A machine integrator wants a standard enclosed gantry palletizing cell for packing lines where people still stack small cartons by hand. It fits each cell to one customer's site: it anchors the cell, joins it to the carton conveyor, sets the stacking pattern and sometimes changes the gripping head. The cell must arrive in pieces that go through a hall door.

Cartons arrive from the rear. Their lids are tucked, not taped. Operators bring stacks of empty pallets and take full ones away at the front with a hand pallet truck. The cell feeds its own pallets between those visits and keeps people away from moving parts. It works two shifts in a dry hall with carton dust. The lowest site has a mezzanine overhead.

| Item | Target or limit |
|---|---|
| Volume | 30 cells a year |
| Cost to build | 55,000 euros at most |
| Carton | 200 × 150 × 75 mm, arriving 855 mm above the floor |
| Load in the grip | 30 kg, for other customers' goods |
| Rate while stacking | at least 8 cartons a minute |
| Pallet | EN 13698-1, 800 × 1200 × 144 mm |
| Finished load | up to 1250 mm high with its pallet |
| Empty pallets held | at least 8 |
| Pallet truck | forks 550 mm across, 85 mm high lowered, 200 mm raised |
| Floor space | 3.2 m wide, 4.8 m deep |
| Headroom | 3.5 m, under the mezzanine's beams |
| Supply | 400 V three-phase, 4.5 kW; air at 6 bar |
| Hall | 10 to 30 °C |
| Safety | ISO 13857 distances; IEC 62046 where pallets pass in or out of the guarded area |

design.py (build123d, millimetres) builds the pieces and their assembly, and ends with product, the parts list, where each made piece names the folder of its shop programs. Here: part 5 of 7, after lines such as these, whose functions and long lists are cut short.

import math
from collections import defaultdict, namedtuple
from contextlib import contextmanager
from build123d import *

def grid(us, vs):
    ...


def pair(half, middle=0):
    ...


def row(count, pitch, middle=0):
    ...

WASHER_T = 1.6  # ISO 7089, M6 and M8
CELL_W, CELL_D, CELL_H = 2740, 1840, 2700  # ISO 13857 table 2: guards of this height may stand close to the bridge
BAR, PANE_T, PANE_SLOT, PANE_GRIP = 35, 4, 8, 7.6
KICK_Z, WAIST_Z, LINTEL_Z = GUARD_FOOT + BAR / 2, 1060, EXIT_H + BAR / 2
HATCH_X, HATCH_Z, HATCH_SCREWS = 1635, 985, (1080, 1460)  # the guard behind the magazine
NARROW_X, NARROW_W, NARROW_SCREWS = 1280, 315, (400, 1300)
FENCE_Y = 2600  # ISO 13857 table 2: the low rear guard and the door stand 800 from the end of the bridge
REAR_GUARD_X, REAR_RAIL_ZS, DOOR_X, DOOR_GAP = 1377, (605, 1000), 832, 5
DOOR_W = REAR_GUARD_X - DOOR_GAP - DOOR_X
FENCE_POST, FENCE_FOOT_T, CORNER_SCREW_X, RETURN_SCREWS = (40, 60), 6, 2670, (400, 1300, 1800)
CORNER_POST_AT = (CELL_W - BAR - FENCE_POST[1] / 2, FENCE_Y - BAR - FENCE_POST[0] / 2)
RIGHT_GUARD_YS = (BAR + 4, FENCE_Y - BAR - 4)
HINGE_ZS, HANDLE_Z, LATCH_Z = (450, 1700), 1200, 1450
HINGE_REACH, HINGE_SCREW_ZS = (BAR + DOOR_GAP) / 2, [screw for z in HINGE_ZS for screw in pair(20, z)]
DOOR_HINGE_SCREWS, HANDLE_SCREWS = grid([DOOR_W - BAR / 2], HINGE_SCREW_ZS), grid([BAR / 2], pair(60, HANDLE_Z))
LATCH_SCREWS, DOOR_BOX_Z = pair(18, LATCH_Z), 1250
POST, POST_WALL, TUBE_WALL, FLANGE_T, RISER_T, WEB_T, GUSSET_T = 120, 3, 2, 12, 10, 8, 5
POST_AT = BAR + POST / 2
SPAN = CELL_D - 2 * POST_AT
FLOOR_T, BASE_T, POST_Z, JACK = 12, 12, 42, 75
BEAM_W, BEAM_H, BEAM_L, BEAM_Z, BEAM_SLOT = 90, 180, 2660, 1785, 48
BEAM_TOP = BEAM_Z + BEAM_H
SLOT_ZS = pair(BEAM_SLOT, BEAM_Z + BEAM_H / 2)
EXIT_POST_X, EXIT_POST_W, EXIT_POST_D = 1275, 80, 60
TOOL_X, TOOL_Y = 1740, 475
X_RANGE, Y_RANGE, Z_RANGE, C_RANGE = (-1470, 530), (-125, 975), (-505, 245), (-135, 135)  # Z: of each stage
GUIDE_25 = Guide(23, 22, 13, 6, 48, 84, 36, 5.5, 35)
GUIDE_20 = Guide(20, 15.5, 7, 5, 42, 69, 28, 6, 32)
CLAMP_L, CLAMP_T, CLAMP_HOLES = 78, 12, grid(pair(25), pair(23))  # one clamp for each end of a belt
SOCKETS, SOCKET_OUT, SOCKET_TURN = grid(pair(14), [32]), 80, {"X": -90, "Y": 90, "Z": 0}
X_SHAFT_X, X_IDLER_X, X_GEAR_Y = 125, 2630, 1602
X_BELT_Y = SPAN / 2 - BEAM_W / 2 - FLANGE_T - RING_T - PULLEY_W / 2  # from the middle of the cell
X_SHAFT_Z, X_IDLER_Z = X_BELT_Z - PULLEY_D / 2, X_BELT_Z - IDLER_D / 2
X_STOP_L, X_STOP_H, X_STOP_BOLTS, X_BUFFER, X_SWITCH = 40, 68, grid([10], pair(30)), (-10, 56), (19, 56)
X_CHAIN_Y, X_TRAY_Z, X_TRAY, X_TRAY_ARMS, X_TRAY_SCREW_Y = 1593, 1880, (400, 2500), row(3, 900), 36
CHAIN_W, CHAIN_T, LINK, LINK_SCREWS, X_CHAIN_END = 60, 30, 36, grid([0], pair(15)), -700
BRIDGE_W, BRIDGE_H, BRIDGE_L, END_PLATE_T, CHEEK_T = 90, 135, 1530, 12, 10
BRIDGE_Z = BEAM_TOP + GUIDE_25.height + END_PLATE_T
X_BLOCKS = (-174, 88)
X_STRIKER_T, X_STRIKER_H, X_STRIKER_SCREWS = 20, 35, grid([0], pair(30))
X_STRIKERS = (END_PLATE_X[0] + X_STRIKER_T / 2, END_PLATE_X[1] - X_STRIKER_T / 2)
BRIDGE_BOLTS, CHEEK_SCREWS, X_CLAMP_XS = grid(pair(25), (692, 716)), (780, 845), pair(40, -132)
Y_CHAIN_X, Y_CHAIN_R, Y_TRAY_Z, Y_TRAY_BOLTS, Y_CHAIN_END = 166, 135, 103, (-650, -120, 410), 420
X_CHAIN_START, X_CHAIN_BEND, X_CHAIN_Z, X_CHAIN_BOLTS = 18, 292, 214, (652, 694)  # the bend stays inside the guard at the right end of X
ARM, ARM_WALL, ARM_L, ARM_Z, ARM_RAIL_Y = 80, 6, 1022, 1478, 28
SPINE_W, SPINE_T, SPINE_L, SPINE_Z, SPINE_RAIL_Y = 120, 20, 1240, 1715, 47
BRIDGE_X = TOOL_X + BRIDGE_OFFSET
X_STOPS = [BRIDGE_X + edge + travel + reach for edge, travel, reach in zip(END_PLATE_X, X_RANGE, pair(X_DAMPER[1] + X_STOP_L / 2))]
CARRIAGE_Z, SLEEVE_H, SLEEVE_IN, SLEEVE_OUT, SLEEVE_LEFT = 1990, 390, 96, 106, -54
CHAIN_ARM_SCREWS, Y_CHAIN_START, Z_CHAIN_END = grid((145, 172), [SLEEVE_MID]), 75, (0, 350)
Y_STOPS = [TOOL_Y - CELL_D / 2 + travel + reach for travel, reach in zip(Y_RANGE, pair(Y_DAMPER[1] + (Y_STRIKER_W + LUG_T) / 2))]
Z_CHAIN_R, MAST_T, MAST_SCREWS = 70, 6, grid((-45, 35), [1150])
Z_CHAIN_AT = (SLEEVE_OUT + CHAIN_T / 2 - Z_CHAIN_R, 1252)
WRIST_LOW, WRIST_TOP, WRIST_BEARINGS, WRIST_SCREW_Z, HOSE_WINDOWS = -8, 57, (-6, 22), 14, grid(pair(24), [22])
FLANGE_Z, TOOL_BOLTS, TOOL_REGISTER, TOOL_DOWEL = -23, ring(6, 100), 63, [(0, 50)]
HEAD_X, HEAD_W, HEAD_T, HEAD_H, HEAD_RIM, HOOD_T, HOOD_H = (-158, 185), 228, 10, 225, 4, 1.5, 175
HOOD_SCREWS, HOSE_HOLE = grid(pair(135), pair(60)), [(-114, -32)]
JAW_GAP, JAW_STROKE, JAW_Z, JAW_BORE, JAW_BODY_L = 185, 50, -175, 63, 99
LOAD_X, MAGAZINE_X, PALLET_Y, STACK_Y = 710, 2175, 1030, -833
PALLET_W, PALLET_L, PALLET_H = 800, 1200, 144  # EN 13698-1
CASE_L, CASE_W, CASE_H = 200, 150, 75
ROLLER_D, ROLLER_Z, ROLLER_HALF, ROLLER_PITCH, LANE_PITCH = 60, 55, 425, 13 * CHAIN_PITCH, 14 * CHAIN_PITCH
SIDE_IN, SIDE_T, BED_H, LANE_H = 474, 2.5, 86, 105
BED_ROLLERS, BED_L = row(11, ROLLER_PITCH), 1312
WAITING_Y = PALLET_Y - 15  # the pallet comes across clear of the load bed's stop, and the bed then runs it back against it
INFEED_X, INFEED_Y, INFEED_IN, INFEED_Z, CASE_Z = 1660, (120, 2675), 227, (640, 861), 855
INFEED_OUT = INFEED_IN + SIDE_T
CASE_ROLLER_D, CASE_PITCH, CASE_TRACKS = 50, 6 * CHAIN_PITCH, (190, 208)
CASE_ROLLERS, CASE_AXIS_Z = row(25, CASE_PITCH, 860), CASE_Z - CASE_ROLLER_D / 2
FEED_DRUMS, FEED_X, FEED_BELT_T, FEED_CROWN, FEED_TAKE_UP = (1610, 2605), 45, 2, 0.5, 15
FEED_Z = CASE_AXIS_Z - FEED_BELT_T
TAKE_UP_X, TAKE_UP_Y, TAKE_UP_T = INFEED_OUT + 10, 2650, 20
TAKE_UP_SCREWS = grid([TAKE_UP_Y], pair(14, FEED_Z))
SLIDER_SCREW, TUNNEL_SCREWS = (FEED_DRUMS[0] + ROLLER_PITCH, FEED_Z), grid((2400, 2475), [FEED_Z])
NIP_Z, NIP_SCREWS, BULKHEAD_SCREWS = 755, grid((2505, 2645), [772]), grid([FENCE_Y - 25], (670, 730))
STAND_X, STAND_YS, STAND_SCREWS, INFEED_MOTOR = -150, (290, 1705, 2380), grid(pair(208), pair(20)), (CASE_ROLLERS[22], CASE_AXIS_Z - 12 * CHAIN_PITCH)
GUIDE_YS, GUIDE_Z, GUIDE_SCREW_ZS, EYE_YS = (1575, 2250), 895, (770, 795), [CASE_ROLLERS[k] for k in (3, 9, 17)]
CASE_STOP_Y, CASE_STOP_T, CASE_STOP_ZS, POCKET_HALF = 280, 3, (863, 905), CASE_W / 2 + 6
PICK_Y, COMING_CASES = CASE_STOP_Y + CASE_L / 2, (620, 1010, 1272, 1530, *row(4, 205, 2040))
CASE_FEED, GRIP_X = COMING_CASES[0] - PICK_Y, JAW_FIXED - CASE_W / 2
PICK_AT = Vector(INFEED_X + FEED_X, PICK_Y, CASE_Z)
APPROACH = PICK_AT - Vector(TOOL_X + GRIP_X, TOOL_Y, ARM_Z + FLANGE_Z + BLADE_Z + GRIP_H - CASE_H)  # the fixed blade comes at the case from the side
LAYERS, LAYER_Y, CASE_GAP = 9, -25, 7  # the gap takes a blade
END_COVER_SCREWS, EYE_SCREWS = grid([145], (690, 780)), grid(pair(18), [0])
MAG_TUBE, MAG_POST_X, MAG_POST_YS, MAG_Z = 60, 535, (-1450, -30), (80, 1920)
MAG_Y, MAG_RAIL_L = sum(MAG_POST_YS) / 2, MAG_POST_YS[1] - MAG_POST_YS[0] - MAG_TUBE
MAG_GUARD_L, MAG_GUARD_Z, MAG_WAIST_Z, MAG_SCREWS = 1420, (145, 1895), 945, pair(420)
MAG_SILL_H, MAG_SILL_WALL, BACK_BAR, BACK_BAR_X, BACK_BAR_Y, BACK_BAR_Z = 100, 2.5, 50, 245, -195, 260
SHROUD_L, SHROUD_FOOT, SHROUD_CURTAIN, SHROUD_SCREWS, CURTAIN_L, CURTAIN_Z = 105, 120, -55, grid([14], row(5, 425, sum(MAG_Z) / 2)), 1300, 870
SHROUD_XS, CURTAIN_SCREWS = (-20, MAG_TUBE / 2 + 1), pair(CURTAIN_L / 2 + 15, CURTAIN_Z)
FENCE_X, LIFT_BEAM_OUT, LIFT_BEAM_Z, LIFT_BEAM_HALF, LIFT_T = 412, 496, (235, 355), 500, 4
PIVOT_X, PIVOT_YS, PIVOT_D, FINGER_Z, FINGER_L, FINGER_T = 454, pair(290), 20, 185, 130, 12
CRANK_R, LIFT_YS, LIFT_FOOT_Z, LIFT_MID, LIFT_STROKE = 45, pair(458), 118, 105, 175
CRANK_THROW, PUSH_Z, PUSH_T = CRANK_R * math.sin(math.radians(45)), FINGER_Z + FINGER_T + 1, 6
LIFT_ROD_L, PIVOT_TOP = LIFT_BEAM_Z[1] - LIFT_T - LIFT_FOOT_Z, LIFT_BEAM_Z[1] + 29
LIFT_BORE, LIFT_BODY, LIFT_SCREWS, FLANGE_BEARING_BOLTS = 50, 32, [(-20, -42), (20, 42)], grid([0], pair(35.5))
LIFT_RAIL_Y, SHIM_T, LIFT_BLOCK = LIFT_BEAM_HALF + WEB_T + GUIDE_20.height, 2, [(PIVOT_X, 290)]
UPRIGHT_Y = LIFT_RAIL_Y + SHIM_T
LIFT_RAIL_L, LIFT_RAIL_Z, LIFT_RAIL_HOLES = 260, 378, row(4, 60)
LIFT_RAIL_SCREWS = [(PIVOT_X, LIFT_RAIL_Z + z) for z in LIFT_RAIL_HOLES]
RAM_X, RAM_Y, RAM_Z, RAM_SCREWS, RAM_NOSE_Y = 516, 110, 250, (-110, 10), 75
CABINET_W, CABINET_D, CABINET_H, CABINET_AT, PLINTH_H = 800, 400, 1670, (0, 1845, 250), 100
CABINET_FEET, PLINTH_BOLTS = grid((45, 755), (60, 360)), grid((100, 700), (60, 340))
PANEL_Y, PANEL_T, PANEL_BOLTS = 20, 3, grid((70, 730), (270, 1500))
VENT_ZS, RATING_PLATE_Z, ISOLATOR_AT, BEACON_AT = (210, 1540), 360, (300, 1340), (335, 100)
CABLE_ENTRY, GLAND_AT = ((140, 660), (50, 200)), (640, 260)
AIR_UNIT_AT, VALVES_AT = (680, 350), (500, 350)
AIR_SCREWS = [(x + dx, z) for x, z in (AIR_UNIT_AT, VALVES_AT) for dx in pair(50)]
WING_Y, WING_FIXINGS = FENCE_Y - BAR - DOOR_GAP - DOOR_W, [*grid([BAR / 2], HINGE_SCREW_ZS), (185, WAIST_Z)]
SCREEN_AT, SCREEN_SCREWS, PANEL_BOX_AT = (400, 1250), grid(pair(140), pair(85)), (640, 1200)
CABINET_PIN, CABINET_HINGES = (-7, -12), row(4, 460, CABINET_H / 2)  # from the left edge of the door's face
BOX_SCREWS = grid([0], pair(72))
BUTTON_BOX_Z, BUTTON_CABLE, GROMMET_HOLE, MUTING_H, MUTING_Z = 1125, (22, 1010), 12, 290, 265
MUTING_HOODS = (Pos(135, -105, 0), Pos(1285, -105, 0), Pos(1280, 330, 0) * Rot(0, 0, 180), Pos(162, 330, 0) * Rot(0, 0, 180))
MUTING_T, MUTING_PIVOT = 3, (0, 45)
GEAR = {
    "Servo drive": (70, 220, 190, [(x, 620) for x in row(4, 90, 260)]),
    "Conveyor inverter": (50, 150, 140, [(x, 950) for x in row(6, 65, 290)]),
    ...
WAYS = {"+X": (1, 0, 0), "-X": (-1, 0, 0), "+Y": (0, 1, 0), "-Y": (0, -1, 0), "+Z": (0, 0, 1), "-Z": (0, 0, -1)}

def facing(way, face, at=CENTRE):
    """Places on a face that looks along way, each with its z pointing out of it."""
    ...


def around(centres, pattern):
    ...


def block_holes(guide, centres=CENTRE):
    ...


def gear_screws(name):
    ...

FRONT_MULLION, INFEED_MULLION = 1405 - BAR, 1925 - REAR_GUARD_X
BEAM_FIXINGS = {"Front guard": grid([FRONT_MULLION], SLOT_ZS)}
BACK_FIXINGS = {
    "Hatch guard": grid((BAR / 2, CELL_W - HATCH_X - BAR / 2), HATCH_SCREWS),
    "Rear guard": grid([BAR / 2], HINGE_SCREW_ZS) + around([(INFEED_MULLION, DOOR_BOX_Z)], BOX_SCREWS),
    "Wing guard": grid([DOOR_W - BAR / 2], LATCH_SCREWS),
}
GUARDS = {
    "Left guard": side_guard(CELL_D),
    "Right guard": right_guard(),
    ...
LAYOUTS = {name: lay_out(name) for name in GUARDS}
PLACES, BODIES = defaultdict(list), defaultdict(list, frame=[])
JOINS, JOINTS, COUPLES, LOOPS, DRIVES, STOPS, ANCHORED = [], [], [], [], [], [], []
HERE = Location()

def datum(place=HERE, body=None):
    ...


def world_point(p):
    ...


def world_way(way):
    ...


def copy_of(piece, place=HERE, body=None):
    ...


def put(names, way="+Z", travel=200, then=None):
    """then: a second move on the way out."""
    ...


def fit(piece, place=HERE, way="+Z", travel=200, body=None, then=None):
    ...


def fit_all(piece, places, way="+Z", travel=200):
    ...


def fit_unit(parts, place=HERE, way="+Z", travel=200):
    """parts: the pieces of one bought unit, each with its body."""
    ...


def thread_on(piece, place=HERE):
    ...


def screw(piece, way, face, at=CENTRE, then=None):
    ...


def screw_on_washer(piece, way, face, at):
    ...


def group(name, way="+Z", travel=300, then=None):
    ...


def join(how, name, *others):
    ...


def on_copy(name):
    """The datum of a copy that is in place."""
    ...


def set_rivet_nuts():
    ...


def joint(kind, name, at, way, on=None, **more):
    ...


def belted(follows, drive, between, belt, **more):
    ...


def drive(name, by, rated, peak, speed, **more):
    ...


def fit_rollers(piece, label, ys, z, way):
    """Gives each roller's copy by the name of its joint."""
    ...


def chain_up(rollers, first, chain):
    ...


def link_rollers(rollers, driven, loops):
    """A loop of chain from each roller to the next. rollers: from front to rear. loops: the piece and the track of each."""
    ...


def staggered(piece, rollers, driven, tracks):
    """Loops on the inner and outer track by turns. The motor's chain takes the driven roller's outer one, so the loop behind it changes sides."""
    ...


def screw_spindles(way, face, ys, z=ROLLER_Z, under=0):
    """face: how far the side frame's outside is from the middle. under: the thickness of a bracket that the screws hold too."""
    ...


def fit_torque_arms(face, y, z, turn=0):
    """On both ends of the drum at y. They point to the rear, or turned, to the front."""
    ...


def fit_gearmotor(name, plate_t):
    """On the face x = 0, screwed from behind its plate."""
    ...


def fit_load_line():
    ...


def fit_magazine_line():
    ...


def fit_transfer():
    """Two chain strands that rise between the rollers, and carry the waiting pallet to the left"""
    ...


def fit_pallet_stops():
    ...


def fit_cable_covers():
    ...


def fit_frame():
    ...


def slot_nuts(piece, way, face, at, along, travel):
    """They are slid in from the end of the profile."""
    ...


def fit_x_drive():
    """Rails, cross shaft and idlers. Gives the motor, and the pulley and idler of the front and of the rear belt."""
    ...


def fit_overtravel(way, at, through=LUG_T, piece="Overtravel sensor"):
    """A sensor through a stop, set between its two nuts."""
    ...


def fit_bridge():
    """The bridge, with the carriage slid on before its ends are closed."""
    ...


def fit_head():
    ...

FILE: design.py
def fit_gantry():
    motor, pulleys, idlers = fit_x_drive()
    with datum(Pos(sum(X_TRAY) / 2, X_CHAIN_Y, X_TRAY_Z)):
        face, bolts = CELL_D - POST_AT - BEAM_W / 2 - X_CHAIN_Y, grid(X_TRAY_ARMS, [SLOT_ZS[0] - X_TRAY_Z])
        with group("X chain tray", "-Y", 150):
            fit("X chain tray")
            for k, x in enumerate(X_TRAY_ARMS):
                with group(f"tray arm {k + 1}", "-Z"):
                    fit("Tray arm", Pos(x, 0, 0))
                    set_rivet_nuts()
            screw("Button screw M6x16", "+Z", 2, grid(X_TRAY_ARMS, [X_TRAY_SCREW_Y]))
            fit("Chain end link", Pos(X_CHAIN_END, 0, 2 + CHAIN_T / 2))
            screw("Button screw M6x10", "-Z", 0, around([(X_CHAIN_END, 0)], LINK_SCREWS))
        screw("Screw M8x16", "-Y", face - 4, bolts, (0, -200, 0))
    joint("slide", "X", (BRIDGE_X, CELL_D / 2, BEAM_TOP + 20), "+X", moves="bridge", range=X_RANGE)
    bridge, blocks = Pos(BRIDGE_X, CELL_D / 2, BRIDGE_Z), grid(X_BLOCKS, pair(SPAN / 2))
    with datum(bridge, "bridge"):
        fit_all("Guide block 25", facing("+Z", BEAM_TOP - BRIDGE_Z, blocks), "+X", 1100)
        with group("bridge", "+Z", 900):
            fit_bridge()
        for centre in blocks:
            screw("Screw M6x20", "+Z", 0, block_holes(GUIDE_25, [centre]))
        strikers = grid(X_STRIKERS, pair(SPAN / 2))
        fit_all("X striker", [Pos(*at) for at in strikers])
        screw("Screw M8x45", "+Z", X_STRIKER_H, around(strikers, X_STRIKER_SCREWS))
    for y, pulley, idler, label in zip(pair(X_BELT_Y), pulleys, idlers, ("front", "rear")):
        belt = thread_on("X belt", Pos(X_SHAFT_X, CELL_D / 2 + y, X_SHAFT_Z))
        for place in facing("-Z", -END_PLATE_T, grid(X_CLAMP_XS[::-1], [y])):
            with datum(bridge * place, "bridge"):
                aside = (-400, math.copysign(200, y), 0)
                clamp = fit("Belt clamp", travel=40, then=aside)
                screw("Screw M6x20", "+Z", CLAMP_T, CLAMP_HOLES, aside)
        belted(f"{label} X idler", "X shaft", [idler, pulley], belt)
    belted("X shaft", "X", [pulley, clamp], belt, ratio=360 / 320)
    drive("X", motor, 590, 1750, 1500)
    for x, turn, end, striker in zip(X_STOPS, (0, 180), X_RANGE, ("X striker-2", "X striker-4")):
        for y in pair(SPAN / 2, CELL_D / 2):
            with datum(Pos(x, y, BEAM_TOP) * Rot(0, 0, turn)):
                fit("X stop")
                screw("Screw M8x80", "+Z", X_STOP_H, X_STOP_BOLTS)
                if y > CELL_D / 2:
                    fit_overtravel("+X", X_SWITCH, X_STOP_L, "X overtravel sensor")
                buffer = fit_all("Large buffer", facing("+X", X_STOP_L / 2, [X_BUFFER]), "+X", 20)[0]
        STOPS.append({"joint": "X", "at": end, "between": [buffer, striker]})
    with datum(Pos(TOOL_X, TOOL_Y, ARM_Z + FLANGE_Z), "head"):
        fit_head()


def fit_infeed():
    with datum(Pos(INFEED_X, 0, 0)):
        for k, y in enumerate(STAND_YS):
            with group(f"stand {k + 1}"):
                ANCHORED.append(fit("Stand foot", Pos(STAND_X, y, 0)))
                join("weld", fit("Stand post", Pos(STAND_X, y, 0)), ANCHORED[-1], fit("Stand arm", Pos(0, y, INFEED_Z[0] - 20)))
                set_rivet_nuts()
        with group("infeed", "-Y", 900):
            fit("Infeed right side", Pos(INFEED_IN, 0, 0))
            set_rivet_nuts()
            rollers = fit_rollers("Case roller", "case roller", CASE_ROLLERS, CASE_AXIS_Z, "-X")
            screw_spindles("+X", INFEED_OUT, CASE_ROLLERS[2:], CASE_AXIS_Z)
            with datum(Pos(INFEED_OUT, *INFEED_MOTOR)):
                sprocket = fit_gearmotor("infeed", SIDE_T)
            drums = fit_rollers("Feed drum", "feed drum", FEED_DRUMS[:1], FEED_Z, "-X")
            drums |= fit_rollers("Tail roller", "tail roller", FEED_DRUMS[1:], FEED_Z, "-X")
            for piece in ("Slider bed", "Nip guard", "Infeed bulkhead"):
                with group(piece.lower(), "-X"):
                    fit(piece)
                    set_rivet_nuts()
            chain_up(drums, "feed drum 1", thread_on("Feed belt", Pos(FEED_X, FEED_DRUMS[0], FEED_Z)))
            driven = f"case roller {CASE_ROLLERS.index(INFEED_MOTOR[0]) + 1}"
            belted(driven, "infeed", [rollers[driven], sprocket], thread_on("Infeed motor chain", Pos(CASE_TRACKS[1], INFEED_MOTOR[0], CASE_AXIS_Z)))
            link_rollers(rollers, driven, staggered("Infeed chain", rollers, driven, CASE_TRACKS))
            fit("Infeed left side", Pos(-INFEED_IN, 0, 0), "-X")
            set_rivet_nuts()
            screw_spindles("-X", INFEED_OUT, CASE_ROLLERS[2:], CASE_AXIS_Z)
            with group("case stop", "+Z", 100):
                stop = fit("Case stop")
                join("weld", stop, *fit_all("Case pocket plate", [Pos(FEED_X, CASE_STOP_Y, CASE_STOP_ZS[0] + 2) * Rot(0, turn, 0) for turn in (0, 180)], "+Y"))
            fit_torque_arms(INFEED_OUT, FEED_DRUMS[0], FEED_Z)
            for side, way in ((1, "+X"), (-1, "-X")):
                screw_spindles(way, INFEED_OUT, CASE_ROLLERS[:2], CASE_AXIS_Z, CASE_STOP_T)
                screw("Button screw M6x16", way, side * INFEED_OUT, NIP_SCREWS + BULKHEAD_SCREWS)
        screw("Button screw M6x16", "+Z", INFEED_Z[0] + SIDE_T, around(grid([0], STAND_YS), STAND_SCREWS))
        fit("Infeed end cover", way="-Y", travel=60)
        for side, way in ((1, "+X"), (-1, "-X")):
            screw("Button screw M6x16", way, side * (INFEED_OUT + 2), END_COVER_SCREWS)
        drive("feed drum 1", ["Feed drum stator-1", "Feed drum-1"], 4, 8, 690)
        for side, turn in ((1, 0), (-1, 180)):
            with datum(Pos(0, sum(GUIDE_YS) / 2, 0) * Rot(0, 0, turn)):
                ys, face = pair((GUIDE_YS[1] - GUIDE_YS[0]) / 2), side * FEED_X + CASE_W / 2 + 8
                fit_all("Guide post", [Pos(INFEED_OUT, y, 0) for y in ys], "+X", 30)
                screw("Screw M6x35", "+X", INFEED_OUT + 20, grid(ys, GUIDE_SCREW_ZS))
                fit_all("Guide rod", facing("+X", face + 10, grid(ys, [GUIDE_Z])), "+X", 300)
                fit_all("Star knob", facing("+Z", GUIDE_Z + 6, grid([INFEED_OUT + 10], ys)), travel=30)
                fit("Case guide", Pos(face, 0, GUIDE_Z), "-Y" if turn else "+Y", 1400)
                screw("Countersunk screw M6x25", "-X", face, grid(ys, [GUIDE_Z]))
        fit("Infeed tunnel", way="-Y", travel=BAR + 5, then=(0, 0, 200))
        for side, way in ((1, "+X"), (-1, "-X")):
            fit("Take-up block", Pos(side * TAKE_UP_X, 0, 0), way, 30)
            screw("Screw M6x35", way, side * (INFEED_OUT + TAKE_UP_T), TAKE_UP_SCREWS)
            fit_all("Nut M8", facing("-Y", TAKE_UP_Y - 10, [(side * TAKE_UP_X, FEED_Z)]), way, 30)
            screw("Bolt M8x70", "+Y", TAKE_UP_Y + 10, [(side * TAKE_UP_X, FEED_Z)])
            fit_all("Washer M6", facing(way, side * (INFEED_OUT + PANE_T), TUNNEL_SCREWS), way, 10)
            screw("Screw M6x20", way, side * (INFEED_OUT + PANE_T + WASHER_T), TUNNEL_SCREWS)
        for y in EYE_YS:
            with datum(Pos(-INFEED_OUT, y, 0)):
                fit("Sensor bracket", way="-X")
                screw("Button screw M6x16", "-X", -SIDE_T, grid([0], GUIDE_SCREW_ZS))
                fit("Photo eye", facing("-X", -SIDE_T, [(0, GUIDE_Z)])[0], "-X")
                screw("Button screw M5x12", "+X", 0, around([(0, GUIDE_Z)], EYE_SCREWS))


def fit_guard(name, place, outside="-Y", label=None):
    """A guard is built flat, from its left stile on, and then screwed to the frame."""
    guard, (long_rails, uprights, bays), half = GUARDS[name], LAYOUTS[name], BAR / 2
    xs, low, high = [half, *guard.uprights, guard.width - half], guard.low + half, guard.high - half
    levels, label = [[], *guard.bays, []], label or name.lower()
    with datum(place):
        with group(label, outside, 100):
            stile = fit(*uprights[0])
            corners = [fit("Corner joint", Pos(half, 0, low), "-Z", 40), fit("Corner joint", Pos(half, 0, high) * Rot(0, 90, 0), "+Z", 40)]
            rails = [join("press", fit(*member, "+X", 40), corner) for member, corner in zip(long_rails, corners)]
            join("press", stile, *corners)
            for k, (cross_rails, panes) in enumerate(bays):
                for member in cross_rails:
                    fit(*member, "+X", guard.width)
                if k == 0 and levels[1]:
                    screw("Button screw M6x45", "-X", 0, grid([0], levels[1]))
                put([copy_of(*member) for member in panes], "+X", guard.width)
                here, beyond = set(levels[k + 1]), set(levels[k + 2])
                with group(f"{label} upright {k + 2}", "+X", guard.width):
                    upright = fit(*uprights[k + 1])
                    if k == len(bays) - 1:
                        corners = [fit("Corner joint", Pos(xs[-1], 0, z) * Rot(0, turn, 0), way, 40) for z, turn, way in ((low, 270, "-Z"), (high, 180, "+Z"))]
                    for z in sorted(here & beyond):
                        fit("Rail pin", facing("+X", xs[k + 1] - 35, [(0, z)])[0], "+X", 80)
                if here - beyond:
                    screw("Button screw M6x45", "+X", xs[k + 1] + half, grid([0], sorted(here - beyond)))
            for corner, member in zip(corners, rails):
                join("press", corner, upright, member)
            if guard.uprights:
                screw("Button screw M6x45", "-Z", guard.low, grid(guard.uprights, [0]))
                screw("Button screw M6x45", "+Z", guard.high, grid(guard.uprights, [0]))
        face = sum(WAYS[outside]) * half
        if name == "Wing guard":
            screw_on_washer("Button screw M6x45", outside, face, guard.screws)
        elif name != "Door":
            screw("Button screw M6x50", outside, face, guard.screws)
        if name in BEAM_FIXINGS:
            screw("Screw M6x60", outside, face, BEAM_FIXINGS[name])


def fit_button_box(fixing):
    """On the face y = 0."""
    buttons = {"Stop button": (-16, 20), "Selector knob": (22, 20), "Reset button": (-18, -30), "Start button": (18, -30)}
    put([copy_of("Button box"), *[copy_of(piece, facing("-Y", -70, [at])[0]) for piece, at in buttons.items()]], "-Y")
    screw(fixing, "-Y", -3, BOX_SCREWS)


def fit_rear_guard():
    """It stands on two posts of its own. The screws of the door's hinges hold its left stile."""
    hinge_x, stile_x, middle = REAR_GUARD_X - DOOR_GAP / 2, REAR_GUARD_X + BAR / 2, FENCE_Y - BAR / 2
    for piece, at in (("Hinge post", (REAR_GUARD_X + BAR - FENCE_POST[0] / 2, FENCE_Y - BAR - FENCE_POST[1] / 2)), ("Corner post", CORNER_POST_AT)):
        with datum(Pos(*at)), group(piece.lower()):
            ANCHORED.append(fit("Fence foot"))
            join("weld", fit(piece), ANCHORED[-1])
            set_rivet_nuts()
    fit_guard("Rear guard", Pos(REAR_GUARD_X, middle, 0), "+Y")
    joint("hinge", "door", (hinge_x, FENCE_Y + 12, WAIST_Z), "-Z", range=[0, 90], holds_by="hand")  # shut, the switch's magnet holds it
    with datum(Pos(DOOR_X, middle, 0), "door"), group("hung door", "+Y"):
        fit_guard("Door", HERE, "+Y")
        for z in HINGE_ZS:
            fit_unit({"Fixed hinge leaf": "frame", "Door hinge leaf": None}, Pos(hinge_x - DOOR_X, BAR / 2 + 12, z), "+Y")
        fit("Door handle", Pos(BAR / 2, BAR / 2, HANDLE_Z), "+Y")
        screw_on_washer("Button screw M6x50", "-Y", -BAR / 2, DOOR_HINGE_SCREWS)
        screw("Button screw M6x45", "-Y", -BAR / 2, HANDLE_SCREWS)
    screw("Screw M6x60", "+Y", FENCE_Y + 12, grid([stile_x], HINGE_SCREW_ZS))
    with datum(Pos(REAR_GUARD_X + INFEED_MULLION, FENCE_Y, DOOR_BOX_Z) * Rot(0, 0, 180)):
        fit_button_box("Button screw M6x45")
        fit_all("Nut M6", facing("+Y", BAR, BOX_SCREWS), "+Y", 20)


def fit_curtain(place, behind=0, fixing="Button screw M6x16"):
    """On the face x = 0 of place. Its window comes bonded to it."""
    with datum(place * Pos(behind, 0, 0)):
        join("glue", *fit_unit({"Light curtain": None, "Light curtain window": None}, Pos(0, 0, CURTAIN_Z), "+X", 60))
        screw(fixing, "+X", 3, grid([0], CURTAIN_SCREWS), (100, 0, 0))


def fit_front_guards():
    front = BAR / 2
    fit("Exit shroud", Pos(BAR + POST, POST_AT, 0), "-Y")
    fit_curtain(Pos(BAR + POST, POST_AT - 28, 0), 2)
    fit_curtain(Pos(EXIT_POST_X - EXIT_POST_W / 2, POST_AT - 28, 0) * Rot(0, 0, 180))
    face, at = POST_AT - BEAM_W / 2, around([(BAR, 0)], BEAM_FIXINGS["Front guard"])
    slot_nuts("Slot nut M6", "-Y", face, at, "+X", 1500)
    fit_all("Guard spacer", facing("-Y", face, at), "-Y")
    fit_guard("Front guard", Pos(BAR, front, 0))
    fit_guard("Narrow guard", Pos(NARROW_X, front, 0))
    fit_guard("Hatch guard", Pos(HATCH_X, front, 0))
    join("glue", fit("Name board", Pos(735, front - PANE_T / 2, 1958), "-Y"), "Front guard pane-1")
    join("glue", fit("Warning board", Pos(POST_AT, BAR, 1380), "-Y"), "Front left post-1")
    for way, face in (("-Y", BAR), ("+Y", BAR + POST)):
        fit("Grommet", facing(way, face, around([(POST_AT, 0)], [BUTTON_CABLE]))[0], way, 20)
    with datum(Pos(POST_AT, BAR, BUTTON_BOX_Z)):
        fit_button_box("Button screw M6x16")
    pivots = [(place * Pos(*MUTING_PIVOT)).position for place in MUTING_HOODS]
    for k, place in enumerate(MUTING_HOODS):
        with group(f"muting hood {k + 1}", "+Z", 60):
            ANCHORED.append(fit("Muting hood", place))
            fit("Muting sensor", Plane(pivots[k], pivots[k - 2] - pivots[k], (0, 0, 1)).location, "-Z", 60)
            screw("Button screw M6x12", "+Z", MUTING_H, [(pivots[k].X, pivots[k].Y)])


def fit_feet(places, under, floors=(0, 0, 0, 0)):
    fit_all("Nut M16", facing("-Z", under, places), "-Z", 30)
    return fit_all("Levelling foot", [Pos(*at, z) for at, z in zip(places, floors)], "-Z", 120)


def lift_guide(end, z):
    """The place of a rail or its block at one end of a lift beam."""
    return facing("-Y" if end > 0 else "+Y", end * LIFT_RAIL_Y, [(PIVOT_X, z)])[0] * Rot(0, 0, 90)


def fit_destacker(hand):
    """One lift beam with its guides, cylinders and two fingers, at +x of the stack."""
    lift, ends = joint("slide", f"{hand} lift", (PIVOT_X, 0, LIFT_BLOCK[0][1]), "+Z", range=[0, LIFT_STROKE]), ((1, "-Y"), (-1, "+Y"))
    for end, inward in ends:
        for piece in ("Rail shim", "Lift rail"):
            fit(piece, lift_guide(end, LIFT_RAIL_Z), inward, 40)
        screw("Screw M5x16", inward, end * (LIFT_RAIL_Y - GUIDE_20.seat), LIFT_RAIL_SCREWS, (0, -20 * end, 0))
    rams = [fit_unit({"Lift cylinder": None, "Lift piston": lift}, Pos(PIVOT_X, y, LIFT_FOOT_Z)) for y in LIFT_YS]
    screw("Screw M8x16", "+Z", LIFT_FOOT_Z + WEB_T, around(grid([PIVOT_X], LIFT_YS), LIFT_SCREWS))
    drive(lift, rams[0], 2350, 2350, 100)
    with datum(body=lift):
        ram = joint("slide", f"{hand} fingers", (RAM_X, RAM_Y, RAM_Z), "+Y", range=[0, 2 * CRANK_THROW])
        with group(f"{hand} destacker", "+Z", 350, (300, 120 if hand == "right" else -120, 0)):
            fence = fit("Stack fence", Pos(FENCE_X, 0, 0))
            beam = join("weld", fit("Lift beam", way="+X"), fence)
            plates = [join("weld", fit("Bush plate", Pos(PIVOT_X, y, LIFT_BEAM_Z[0]), "-Z"), beam, fence) for y in PIVOT_YS]
            for y in pair(LIFT_BEAM_HALF + WEB_T / 2):
                join("weld", fit("Lift end plate", Pos(0, y, 0)), beam, fence)
            for end, inward in ends:
                fit("Guide block 20", lift_guide(end, LIFT_BLOCK[0][1]))
                screw("Screw M5x16", inward, end * LIFT_BEAM_HALF, block_holes(GUIDE_20, LIFT_BLOCK))
            for k, (y, plate) in enumerate(zip(PIVOT_YS, plates)):
                with datum(Pos(PIVOT_X, y, 0)):
                    finger = joint("hinge", f"{hand} finger {k + 1}", (0, 0, LIFT_BEAM_Z[1]), "+Z", range=[0, 90])
                    join("press", fit("Pivot bush", Pos(0, 0, LIFT_BEAM_Z[0]), "-Z"), plate)
                    fit_unit({"Flange bearing": None, "Flange bearing ring": finger}, Pos(0, 0, LIFT_BEAM_Z[1]))
                    screw("Screw M8x20", "+Z", LIFT_BEAM_Z[1] + 8, FLANGE_BEARING_BOLTS)
                    for at in FLANGE_BEARING_BOLTS:
                        fit("Nut M8", facing("-Z", LIFT_BEAM_Z[1] - LIFT_T, [at])[0], "-Z", 20, then=(0, at[1], 0))
                    with datum(body=finger):
                        with group(finger, "-Z", 220):
                            join("weld", fit("Finger shaft", Pos(0, 0, FINGER_Z)), fit("Finger", Pos(0, 0, FINGER_Z), "-Z"))
                        fit("Shaft end washer", Pos(0, 0, PIVOT_TOP))
                        screw("Flange screw M8x16", "+Z", PIVOT_TOP + 3)
                        screw("Set screw M6x10", "+X", PIVOT_D / 2 + 10, [(0, LIFT_BEAM_Z[1] + 24)])
                    LOOPS.append({"between": [ram, finger], "type": "slot", "at": world_point((CRANK_THROW, -CRANK_THROW, PUSH_Z + PUSH_T / 2)), "axis": [0, 0, 1], "along": world_way("+X")})
            drive(ram, fit_unit({"Finger cylinder": None, "Finger piston": ram}, Pos(RAM_X, RAM_Y, RAM_Z), "+X"), 240, 290, 150)
            screw("Button screw M6x10", "-X", LIFT_BEAM_OUT - LIFT_T, [(RAM_Y + y, RAM_Z) for y in RAM_SCREWS])
            with datum(body=ram):
                fit("Push bar", Pos(0, 0, PUSH_Z), "+X")
                screw("Button screw M6x16", "-Z", PUSH_Z, grid([RAM_X], pair(10, RAM_Y + RAM_NOSE_Y)))
            for k, y in enumerate(PIVOT_YS):
                fit("Crank pin", Pos(PIVOT_X + CRANK_THROW, y - CRANK_THROW, FINGER_Z + FINGER_T), "+Z", 21, f"{hand} finger {k + 1}", (100, 0, 0))
        screw("Screw M8x16", "+Z", LIFT_BEAM_Z[1], grid([PIVOT_X], LIFT_YS))


def fit_magazine():
    """A frame of tubes with MIG fillets, on four feet, screwed to the guard behind it."""
    (low, top), hands, rails, rear_posts, lift_feet = MAG_Z, ((1, 0, "right"), (-1, 180, "left")), {}, [], []
    levels = {"Magazine sill": low + MAG_SILL_H / 2, "Magazine waist rail": MAG_WAIST_Z, "Magazine top rail": top - MAG_TUBE / 2}
    with datum(Pos(MAGAZINE_X, 0, 0)):
        with group("magazine frame", "-Y"):
            bars = fit_all("Stack back bar", [Pos(x, BACK_BAR_Y, 0) for x in pair(BACK_BAR_X)])
            join("weld", fit("Stack back sheet", Pos(0, BACK_BAR_Y + BACK_BAR / 2, 0), "+Y"), *bars)
            tubes = {piece: join("weld", fit("Magazine cross tube", Pos(0, BACK_BAR_Y + BACK_BAR, z), "+Y"), *bars) for piece, z in list(levels.items())[1:]}
            for side, turn, _ in hands:
                x, outward = side * MAG_POST_X, "+X" if side > 0 else "-X"
                rails = {piece: fit(piece, Pos(x, MAG_Y, z) * Rot(0, 0, turn), outward) for piece, z in levels.items()}
                for piece, tube in tubes.items():
                    join("weld", rails[piece], tube)
                upended = Pos(0, 0, (low + top) / 2) * Rot(0, turn, 0) * Pos(0, 0, -(low + top) / 2)
                for piece, y, pose in zip(("Magazine front post", "Magazine rear post"), MAG_POST_YS, (upended, HERE)):
                    column = join("weld", fit(piece, Pos(x, y, 0) * pose, outward), *rails.values())
                    join("weld", column, fit("Magazine post cap", Pos(x, y, top)), fit("Magazine foot plate", Pos(x, y, low), "-Z"))
                rear_posts.append(column)
                with datum(Pos(0, STACK_Y, 0) * Rot(0, 0, turn)):
                    for y, upright_y in zip(LIFT_YS, pair(UPRIGHT_Y + FLANGE_T / 2)):
                        foot = join("weld", fit("Lift foot", Pos(PIVOT_X, y, LIFT_FOOT_Z), "-X"), rails["Magazine sill"])
                        join("weld", fit("Guide upright", Pos(0, upright_y, 0), "-X", 130), rails["Magazine sill"], foot)
            join("weld", fit("Magazine header", Pos(0, MAG_POST_YS[1], top - MAG_TUBE / 2), "+Y"), *rear_posts)
            set_rivet_nuts()
            ANCHORED.extend(fit_feet(grid(pair(MAG_POST_X), MAG_POST_YS), low - WEB_T, (0, 0, 0, FLOOR_T))[:3])
        screw("Button screw M6x50", "+Y", BAR, around([(HATCH_X - MAGAZINE_X, 0)], BACK_FIXINGS["Hatch guard"]), (700, 150, 0))
        for side, turn, hand in hands:
            with datum(Pos(0, STACK_Y, 0) * Rot(0, 0, turn)):
                fit_destacker(hand)
            outer = MAG_POST_X + MAG_TUBE / 2
            fit_guard("Magazine guard", Pos(0, MAG_Y, 0) * Rot(0, 0, turn) * Pos(outer + BAR / 2, -MAG_GUARD_L / 2, 0) * Rot(0, 0, 90), label=f"{hand} magazine guard")
            with datum(Pos(side * MAG_POST_X, MAG_POST_YS[0] - MAG_TUBE / 2, 0)):
                with group(f"{hand} shroud", "-Y"):
                    join("weld", fit(f"{hand.title()} curtain shroud"), fit("Shroud cap", Pos(0, 0, top)))
                screw("Button screw M6x16", "+X" if side > 0 else "-X", side * (MAG_TUBE / 2 + 2), SHROUD_SCREWS)
                with datum(Pos(side * MAG_TUBE / 2, SHROUD_CURTAIN, 0) * Rot(0, 0, 180 - turn)):
                    fit_curtain(HERE, fixing="Button screw M6x12")
                    fit_all("Nut M6", facing("-X", -2, grid([0], CURTAIN_SCREWS)), "-X", 20)
        join("glue", fit("Notice board", Pos(outer + (BAR + PANE_T) / 2, -835, 1410), "+X"), "Magazine guard pane B-1")

def fit_cabinet():
    with datum(Pos(CABINET_AT)), group("cabinet", "-X", 1000):
        fit("Cabinet plinth")
        with datum(Pos(0, 0, -CABINET_AT[2])):
            ANCHORED.extend(fit_feet(CABINET_FEET, CABINET_AT[2] - PLINTH_H))
        case = fit("Cabinet")
        screw("Button screw M8x14", "+Z", 2, PLINTH_BOLTS, (0, 0, 40))
        join("press", case, fit("Entry frame", travel=40))  # it clips in; the barbs are left out
        fit("Mains gland", facing("-Z", 0, [GLAND_AT])[0], "-Z", 120)
        fit("Ring nut", Pos(*GLAND_AT, 2), travel=40)
        with group("mounting plate", "+Y", 450):
            fit("Mounting plate", Pos(0, PANEL_Y, 0))
            set_rivet_nuts()
        screw("Flange screw M8x16", "+Y", PANEL_Y + PANEL_T, PANEL_BOLTS)
        for name, (*_, places) in GEAR.items():
            fit_all(name, [Pos(x, PANEL_Y + PANEL_T, z) for x, z in places], "+Y", 450)
            screw("Button screw M5x16", "+Y", PANEL_Y + PANEL_T + 3, gear_screws(name))
        join("press", case, *fit_all("Vent grille", [Pos(0, CABINET_D / 2, z) for z in VENT_ZS], "-X"))  # they clip in likewise
        fit("Main switch", facing("-X", 0, [ISOLATOR_AT])[0], "-X")
        fit("Ring nut", facing("+X", 2, [ISOLATOR_AT])[0], "+X", 30)
        with datum(Pos(*BEACON_AT, CABINET_H)):
            put([copy_of("Beacon stem"), copy_of("Green beacon lens", Pos(0, 0, 140)), copy_of("Red beacon lens", Pos(0, 0, 192))])
            fit("Ring nut", facing("-Z", -2)[0], "-Z", 30)
        # shut, its own lock holds the door
        with datum(Pos(0, CABINET_D, 0), joint("hinge", "cabinet door", (CABINET_PIN[0], CABINET_D + CABINET_PIN[1], CABINET_H / 2), "+Z", range=[0, 180], holds_by="hand")):
            with group("cabinet door", "+Y"):
                fit("Cabinet door")
                fit("Touch panel", Pos(SCREEN_AT[0], 0, SCREEN_AT[1]), "+Y")
                screw("Button screw M5x12", "-Y", -2, around([SCREEN_AT], SCREEN_SCREWS))
                with datum(Pos(PANEL_BOX_AT[0], 0, PANEL_BOX_AT[1]) * Rot(0, 0, 180)):
                    fit_button_box("Button screw M6x12")
                    fit_all("Nut M6", facing("+Y", 2, BOX_SCREWS), "+Y", 20)
        join("press", case, *fit_all("Hinge pin", [Pos(CABINET_PIN[0], CABINET_D + CABINET_PIN[1], z) for z in CABINET_HINGES], travel=70))
    with datum(Pos(CABINET_AT)):
        for piece, (x, z) in (("Air service unit", AIR_UNIT_AT), ("Valve block", VALVES_AT)):
            fit(piece, Pos(x, 0, z), "-Y", 100)
        screw("Button screw M6x12", "-Y", -4, AIR_SCREWS)
    fit_guard("Wing guard", Pos(CABINET_W + BAR / 2, WING_Y, 0) * Rot(0, 0, 90))
    fit("Door switch", Pos(CABINET_W + BAR, FENCE_Y - BAR, 0), "+X", 50)
    screw("Button screw M6x45", "-X", CABINET_W, grid([WING_Y + DOOR_W - BAR / 2], LATCH_SCREWS))


def fit_earth_studs():
    """Paint and anodising part the frames, so each has its own stud"""
    studs = (
        ("Rear left post-1", "+X", POST / 2, (45, 100)),
        ("Bed drive side-1", "+X", SIDE_T, (20 - BED_L / 2, 22)),
        ("Stand post-2", "+Y", 40, (0, 60)),
        ("Bed side-1", "+X", SIDE_T, (BED_L / 2 - 20, 22)),
        ("Rear right post-1", "+X", POST / 2, (-45, 100)),
        ("Magazine rear post-2", "+Y", MAG_TUBE / 2, (0, 105)),
    )
    for host, way, face, at in studs:
        with on_copy(host):
            join("weld", fit("Earth stud", facing(way, face, [at])[0], way, 60), host)


def set_down_goods():
    top = ROLLER_Z + ROLLER_D / 2
    piles = {"load": (LOAD_X, PALLET_Y, [0]), "waiting pallet": (MAGAZINE_X, WAITING_Y, [0]), "next pallet": (MAGAZINE_X, STACK_Y, [0]), "stack": (MAGAZINE_X, STACK_Y, [1, 2, 3, 4])}
    for name, (x, y, tiers) in piles.items():
        with datum(Pos(x, y, top), joint("slide", name, (x, y, top), "+Z", range=[0, LIFT_STROKE], loose=True, after={"stack": LIFT_STROKE} if name == "next pallet" else {})):
            pile = [fit("Pallet", Pos(0, 0, k * PALLET_H), travel=30) for k in tiers]
            if name == "load":
                pile += [fit("Case layer", Pos(0, LAYER_Y, PALLET_H + k * CASE_H) * Rot(0, 0, 180 * k)) for k in range(LAYERS)]
            for lower, upper in zip(pile, pile[1:]):
                join("rests", upper, lower)
    name = joint("slide", "picked case", PICK_AT, tuple(-APPROACH.normalized()), on="head", range=[0, APPROACH.length], loose=True)
    fit("Case", Pos(PICK_AT), "+Y", INFEED_Y[1], name)
    for k, y in enumerate(COMING_CASES):
        at, ahead = (PICK_AT.X, y, CASE_Z), {"picked case": APPROACH.length, **{f"case {n + 1}": CASE_FEED for n in range(k)}}
        fit("Case", Pos(at), "+Y", INFEED_Y[1], joint("slide", f"case {k + 1}", at, "-Y", range=[0, CASE_FEED], loose=True, after=ahead))


def assemble():
    fit_load_line()
    fit_magazine_line()
    fit_transfer()
    fit_pallet_stops()
    fit_cable_covers()
    fit_frame()
    fit_gantry()
    fit_cabinet()
    fit_rear_guard()
    fit_infeed()
    fit_front_guards()
    fit_magazine()
    fit_guard("Left guard", Pos(BAR / 2, CELL_D, 0) * Rot(0, 0, -90))
    fit_guard("Right guard", Pos(CELL_W - BAR / 2, RIGHT_GUARD_YS[0], 0) * Rot(0, 0, 90))
    fit_earth_studs()
    set_down_goods()
    wire_cabinet()
    wire_gantry()
    wire_floor()


# ---------------------------------------------------------------- cables and air tubes
# A route is a list of (body, point)

CABLES = []
Lead = namedtuple("Lead", "d finish")
ORANGE, GREEN, GREY = "#ee7f2d plastic", "#3f9d55 plastic", "#77797c plastic"
POWER, FEEDBACK, THIN_POWER, THIN_FEEDBACK = Lead(10, ORANGE), Lead(8, GREEN), Lead(7, ORANGE), Lead(6, GREEN)
MAINS, MOTOR, SIGNAL, EARTH = Lead(14, "black rubber"), Lead(8, GREY), Lead(4, "black rubber"), Lead(5, "#9fbf2a plastic")
AIR, THIN_AIR, CHAIN_RUN = Lead(6, "#c8283c plastic"), Lead(4, "#3a78c8 plastic"), Lead(CHAIN_T, "black plastic")
DUCT_Y, WINDOW_Z, TRUNK_Y, LINK_LAP = CABINET_AT[1] + 260, CABINET_AT[2] - PLINTH_H / 2, 1668, 8


def on(body, *points):
    return [(body, Vector(p)) for p in points]


def port(copy, at, way, lead=40):
    """The end of a route: it comes straight at a point of a copy's face that looks along way."""
    piece, _, number = copy.rpartition("-")
    place, body = PLACES[piece][int(number) - 1], next(name for name, members in BODIES.items() if copy in members)
    return on(body, *[(place * Pos(Vector(at) + Vector(WAYS[way]) * out)).position for out in (lead, 0)])


def lay(lead, *routes):
    route, through = sum(routes, []), []
    for k, (body, here) in enumerate(route):
        for other, sense in ((k - 1, -1), (k + 1, 1)):
            if 0 <= other < len(route):
                leg = route[other][1] - here
                setback = min(4 * lead.d, 0.48 * leg.length) if 0 < k < len(route) - 1 else 0
                through.append([body, *[[round(c, 2) for c in v] for v in (here + leg.normalized() * setback, leg.normalized() * sense)]])
    CABLES.append({"d": lead.d, "finish": lead.finish, "through": through})


def front_terminal(copy, x=0, z=0):
    depth = GEAR[copy.rpartition("-")[0]][2]
    return port(copy, (x, depth, z), "+Y", DUCT_Y - CABINET_AT[1] - PANEL_Y - depth)


def from_cabinet(copy, x, y, exit_x):
    """From a terminal under a unit, through the cabinet's floor and the plinth's window."""
    route = port(copy, (x, y, -GEAR[copy.rpartition("-")[0]][1] / 2), "-Z")[::-1]
    below, z = route[-1][1], WINDOW_Z - (y - 70) / 4
    if below.Z > CABINET_AT[2] + 700:  # it passes in front of the servo drives
        route += on("frame", (below.X, DUCT_Y - 20, below.Z - 60), (exit_x, DUCT_Y - 20, 600))
    slot_y = CABINET_AT[1] + 60 + y
    return route + on("frame", (exit_x, slot_y, 340), (exit_x, slot_y, z), (exit_x, CELL_D - 20, z))


def wire_cabinet():
    def patch(lead, first, second, x=0, z=0):
        lay(lead, front_terminal(first, x, z - 8)[::-1], front_terminal(second, x, z + 8))

    drives = [f"Servo drive-{n}" for n in (1, 2, 3, 4)] + [f"Conveyor inverter-{n}" for n in (6, 5, 4, 3, 2, 1)]
    inlet, x, y = port("Terminal block-1", (100, 18, -30), "-Z"), GLAND_AT[0], CABINET_AT[1] + GLAND_AT[1]
    lay(MAINS, on("frame", (x, y + 500, 8), (x, y, 8), (x, y, 400)), inlet)
    lay(MAINS, front_terminal("Terminal block-1", 100)[::-1], port("Main switch-1", (0, 4, -16), "-Z", 70))
    lay(MAINS, port("Main switch-1", (0, -4, -16), "-Z", 110)[::-1], front_terminal("Breaker block-1", -90))
    mains = ["Breaker block-1", "Contactor-1", "Contactor-2", *drives]
    for first, second in zip(mains, mains[1:]):
        patch(MOTOR, first, second, -10, 10)
    for first, second in zip(["PLC-1", *drives], drives):  # fieldbus, 24 V and safe torque off
        patch(SIGNAL, first, second, 12, -20)
    patch(MOTOR, "Breaker block-1", "Power supply-1", 20)
    patch(MOTOR, "Servo drive-3", "Braking resistor-1", 20, 60)
    for first, second in (("Power supply-1", "Safety controller-1"), ("Safety controller-1", "PLC-1"), ("PLC-1", "Terminal block-1")):
        patch(SIGNAL, first, second, -20)
    for k, second in enumerate(("Contactor-1", "Contactor-2", "Terminal block-1")):
        patch(SIGNAL, "Safety controller-1", second, 6 + 5 * k, -4)
    lay(SIGNAL, front_terminal("PLC-1", 60)[::-1], port("Beacon stem-1", (0, 0, -14), "-Z"))
    lay(SIGNAL, front_terminal("PLC-1", -80)[::-1], on("frame", (60, DUCT_Y + 90, 1300)), on("cabinet door", (90, DUCT_Y + 125, 1250)), port("Touch panel-1", (-100, -20, -94), "-Z"))
    slack = on("frame", (60, DUCT_Y + 90, 1280)) + on("cabinet door", (90, DUCT_Y + 125, 1230), (PANEL_BOX_AT[0], DUCT_Y + 125, 1230))
    lay(SIGNAL, front_terminal("Safety controller-1", -35)[::-1], slack, port("Button box-1", (0, 0, 0), "+Y"))
    lay(EARTH, front_terminal("Terminal block-1", 80)[::-1], port("Cabinet-1", (CABINET_W - 2, 230, 330), "-X"))
    lay(EARTH, port("Cabinet-1", (2, 340, 500), "+X")[::-1], port("Cabinet door-1", (70, -2, 400), "-Y"))


def half_turn(body, centre, start, apex):
    """Corners round half a circle; start and apex are radii from its centre."""
    radii = [Vector(start) * math.cos(a) + Vector(apex) * math.sin(a) for a in row(6, math.pi / 6, math.pi / 2)]
    return on(body, *[Vector(centre) + radius / math.cos(math.pi / 12) for radius in radii])


def x_loop(u, v=0):
    """The rolling length of a cable chain, from its fixed end; u, v: a place in its section."""
    low, high = X_TRAY_Z + 2 + CHAIN_T / 2 + v, BRIDGE_Z + X_CHAIN_Z + CHAIN_T / 2 + v
    y, end = X_CHAIN_Y + u, BRIDGE_X + X_CHAIN_START + 4.5 * LINK + 5
    bend = half_turn("bridge", (BRIDGE_X + X_CHAIN_BEND, y, (low + high) / 2), (0, 0, (low - high) / 2), ((high - low) / 2, 0, 0))
    return on("frame", (sum(X_TRAY) / 2 + X_CHAIN_END + LINK / 2, y, low)) + bend + on("bridge", (end, y, high))


def y_loop(u, v=0):
    x, z = BRIDGE_X + Y_CHAIN_X + u, BRIDGE_Z + Y_TRAY_Z + CHAIN_T / 2 + v
    return on("bridge", (x, CELL_D / 2 + Y_CHAIN_END - LINK / 2, z)) + on("carriage", (x, TOOL_Y + Y_CHAIN_START - 6.5 * LINK + LINK_LAP, z + 2))


def z_loop(u, v=0):
    """Up from the carriage, over the wheel on the first stage, and down into the second: what one run loses, the other gains."""
    centre = Vector(TOOL_X + Z_CHAIN_END[0] + u, TOOL_Y + Z_CHAIN_AT[0], SPINE_Z + Z_CHAIN_AT[1])
    outside = on("carriage", (centre.X, centre.Y + Z_CHAIN_R + v, CARRIAGE_Z + Z_CHAIN_END[1] + 2.5 * LINK + 5))
    inside = on("second stage", (centre.X, centre.Y - Z_CHAIN_R + v, ARM_Z + ARM_L + 1))
    return outside + half_turn("first stage", centre, (0, Z_CHAIN_R + v, 0), (0, 0, Z_CHAIN_R + v)) + inside


def wire_gantry():
    def riser(source, u, v):
        """Up the rear left post, to the underside of the X beam."""
        return source + on("frame", (source[-1][1].X, TRUNK_Y + 50, source[-1][1].Z), (200 + u, TRUNK_Y - v, 330), (200 + u, TRUNK_Y - v, BEAM_Z))

    def to_bridge(source, u, v):
        loop = x_loop(u, v)
        (_, first), (_, last) = loop[0], loop[-1]
        return riser(source, u, v) + on("frame", (290, first.Y, first.Z)) + loop + on("bridge", (BRIDGE_X - 70 + u, last.Y, last.Z), (BRIDGE_X - 70 + u, 1658 - u, last.Z + 25))

    def to_carriage(source, u, v):
        (_, first), (_, last) = y_loop(u, v)
        radius = Y_CHAIN_R - 1
        drop = on("bridge", (first.X, 1658 - u, first.Z + 134), (first.X, 1658 - u, first.Z))
        bend = half_turn("carriage", last + (0, -LINK_LAP, radius), (0, 0, -radius), (0, -radius, 0))
        return to_bridge(source, u, v) + drop + bend + on("carriage", (last.X, TOOL_Y + 170, last.Z + 2 * radius))

    def up_the_column(source, u, v):
        loop = z_loop(u, v)
        first = loop[0][1]
        return to_carriage(source, u, v) + on("carriage", first + (160, 60, -37), first + (85, 40, -167), first + (0, 0, -167)) + loop

    def down_the_arm(source, u, v):
        route = up_the_column(source, u, v)
        return route + on("second stage", route[-1][1] - (0, 0, 200))

    def drive_lead(n, k):
        return from_cabinet(f"Servo drive-{n}", 0, 70 + 50 * k, 160 + 14 * n)

    def sensor_lead(k):
        return from_cabinet("Terminal block-1", 6 * k - 112, 12, 232 + 6 * k)

    def sensor(n):
        return port(f"Overtravel sensor-{n}", (0, 0, -28), "-Z", 16)

    for k, (lead, thin, socket) in enumerate(zip((POWER, FEEDBACK), (THIN_POWER, THIN_FEEDBACK), SOCKETS)):
        x, y, z = [port(f"{axis} encoder-1", (SOCKET_OUT, *socket), "+X", 55) for axis in "XYZ"]
        lay(lead, riser(drive_lead(1, k), 11 * k - 5, 20), on("frame", (205 + 11 * k, 1500, 1900), (190 + 11 * k, 1450, 2130)), x)
        lay(lead, to_bridge(drive_lead(2, k), 9.5 * k - 20, -1), on("bridge", (BRIDGE_X - 70, 1670 + 11 * k, 2400), y[0][1] - (0, 0, 90)), y)
        lay(lead, to_carriage(drive_lead(3, k), 9.5 * k - 1, -1), on("carriage", (BRIDGE_X + 110 + 11 * k, TOOL_Y + 170, 2490), z[0][1] - (0, 0, 330)), z)
        lay(thin, down_the_arm(drive_lead(4, k), 16 + 6.5 * k, -1), port("C encoder-1", (24 * k - 12, 0, 45), "+Z", 60))
        corner, head = Vector(TOOL_X - 31.7, TOOL_Y + 63.4 * k - 31.7, ARM_Z), Vector(TOOL_X, TOOL_Y + 8 * k - 4, ARM_Z + FLANGE_Z)
        window = Vector(TOOL_X, TOOL_Y + HOSE_WINDOWS[k][0], ARM_Z + HOSE_WINDOWS[k][1] - 5)
        wrist = on("second stage", corner + (0, 0, 450), corner + (0, 0, 100), window - (31, 0, 0), window - (70, 0, 0))
        hole, bight = head + (*HOSE_HOLE[0], 0), 180 * k - 90  # the bight lets the head turn either way
        slack = on("head", head + (-80, bight, 15), head + (-158, bight, 15), hole + (-44, 0, 30), hole + (0, 0, 40), hole + (0, 0, -50))
        valve = port("Valve block-1", (-30, -10 - 10 * k, -55), "-Z", 300)[::-1]
        lay(THIN_AIR, down_the_arm(valve, 5 * k - 12, 8), wrist, slack, port("Clamp cylinder-1", (HEAD_X[0] + 10 + (JAW_BODY_L - 20) * k, 0, JAW_Z + 38), "+Z"))
    ledge = Vector(TOOL_X - 9, TOOL_Y - 67, SPINE_Z + SPINE_L - 10)
    lay(SIGNAL, up_the_column(sensor_lead(0), -2, 8)[:-1], on("first stage", ledge, ledge - (0, 0, SPINE_L - 4)), port("Overtravel sensor-1", (4, 0, -26), "+X", 20))
    lay(SIGNAL, up_the_column(sensor_lead(1), 3, 8)[:-1], on("first stage", ledge + (20, 0, 0)), sensor(2))
    top, (front, rear) = BRIDGE_Z + BRIDGE_H + 4, [CELL_D / 2 + y for y in Y_STOPS]
    lay(SIGNAL, to_bridge(sensor_lead(2), 8, 8), on("bridge", (BRIDGE_X + 40, 1650, top + 110), (BRIDGE_X + 40, 1650, top), (BRIDGE_X + 40, front - 55, top)), sensor(3))
    lay(SIGNAL, to_bridge(sensor_lead(3), 13, 8), on("bridge", (BRIDGE_X - 50, 1665, top + 50), (BRIDGE_X - 50, rear + 120, top + 14)), sensor(4))
    left, right = [port(f"X overtravel sensor-{n}", (0, 0, -X_STOP_L - 8), "-Z", 16) for n in (1, 2)]
    lay(SIGNAL, riser(sensor_lead(4), 16, 20), on("frame", (200, 1630, 1850), (185, 1630, 2030), (150, 1710, 2030)), left)
    lay(SIGNAL, riser(sensor_lead(5), 21, 20), on("frame", (260, 1675, BEAM_Z + 8), (2707, 1675, BEAM_Z + 8), (2707, 1675, 2021)), right)
    for u in row(3, (CHAIN_W - CHAIN_T) / 2):
        for run in (x_loop(u), y_loop(u), z_loop(u)):
            lay(CHAIN_RUN, run)
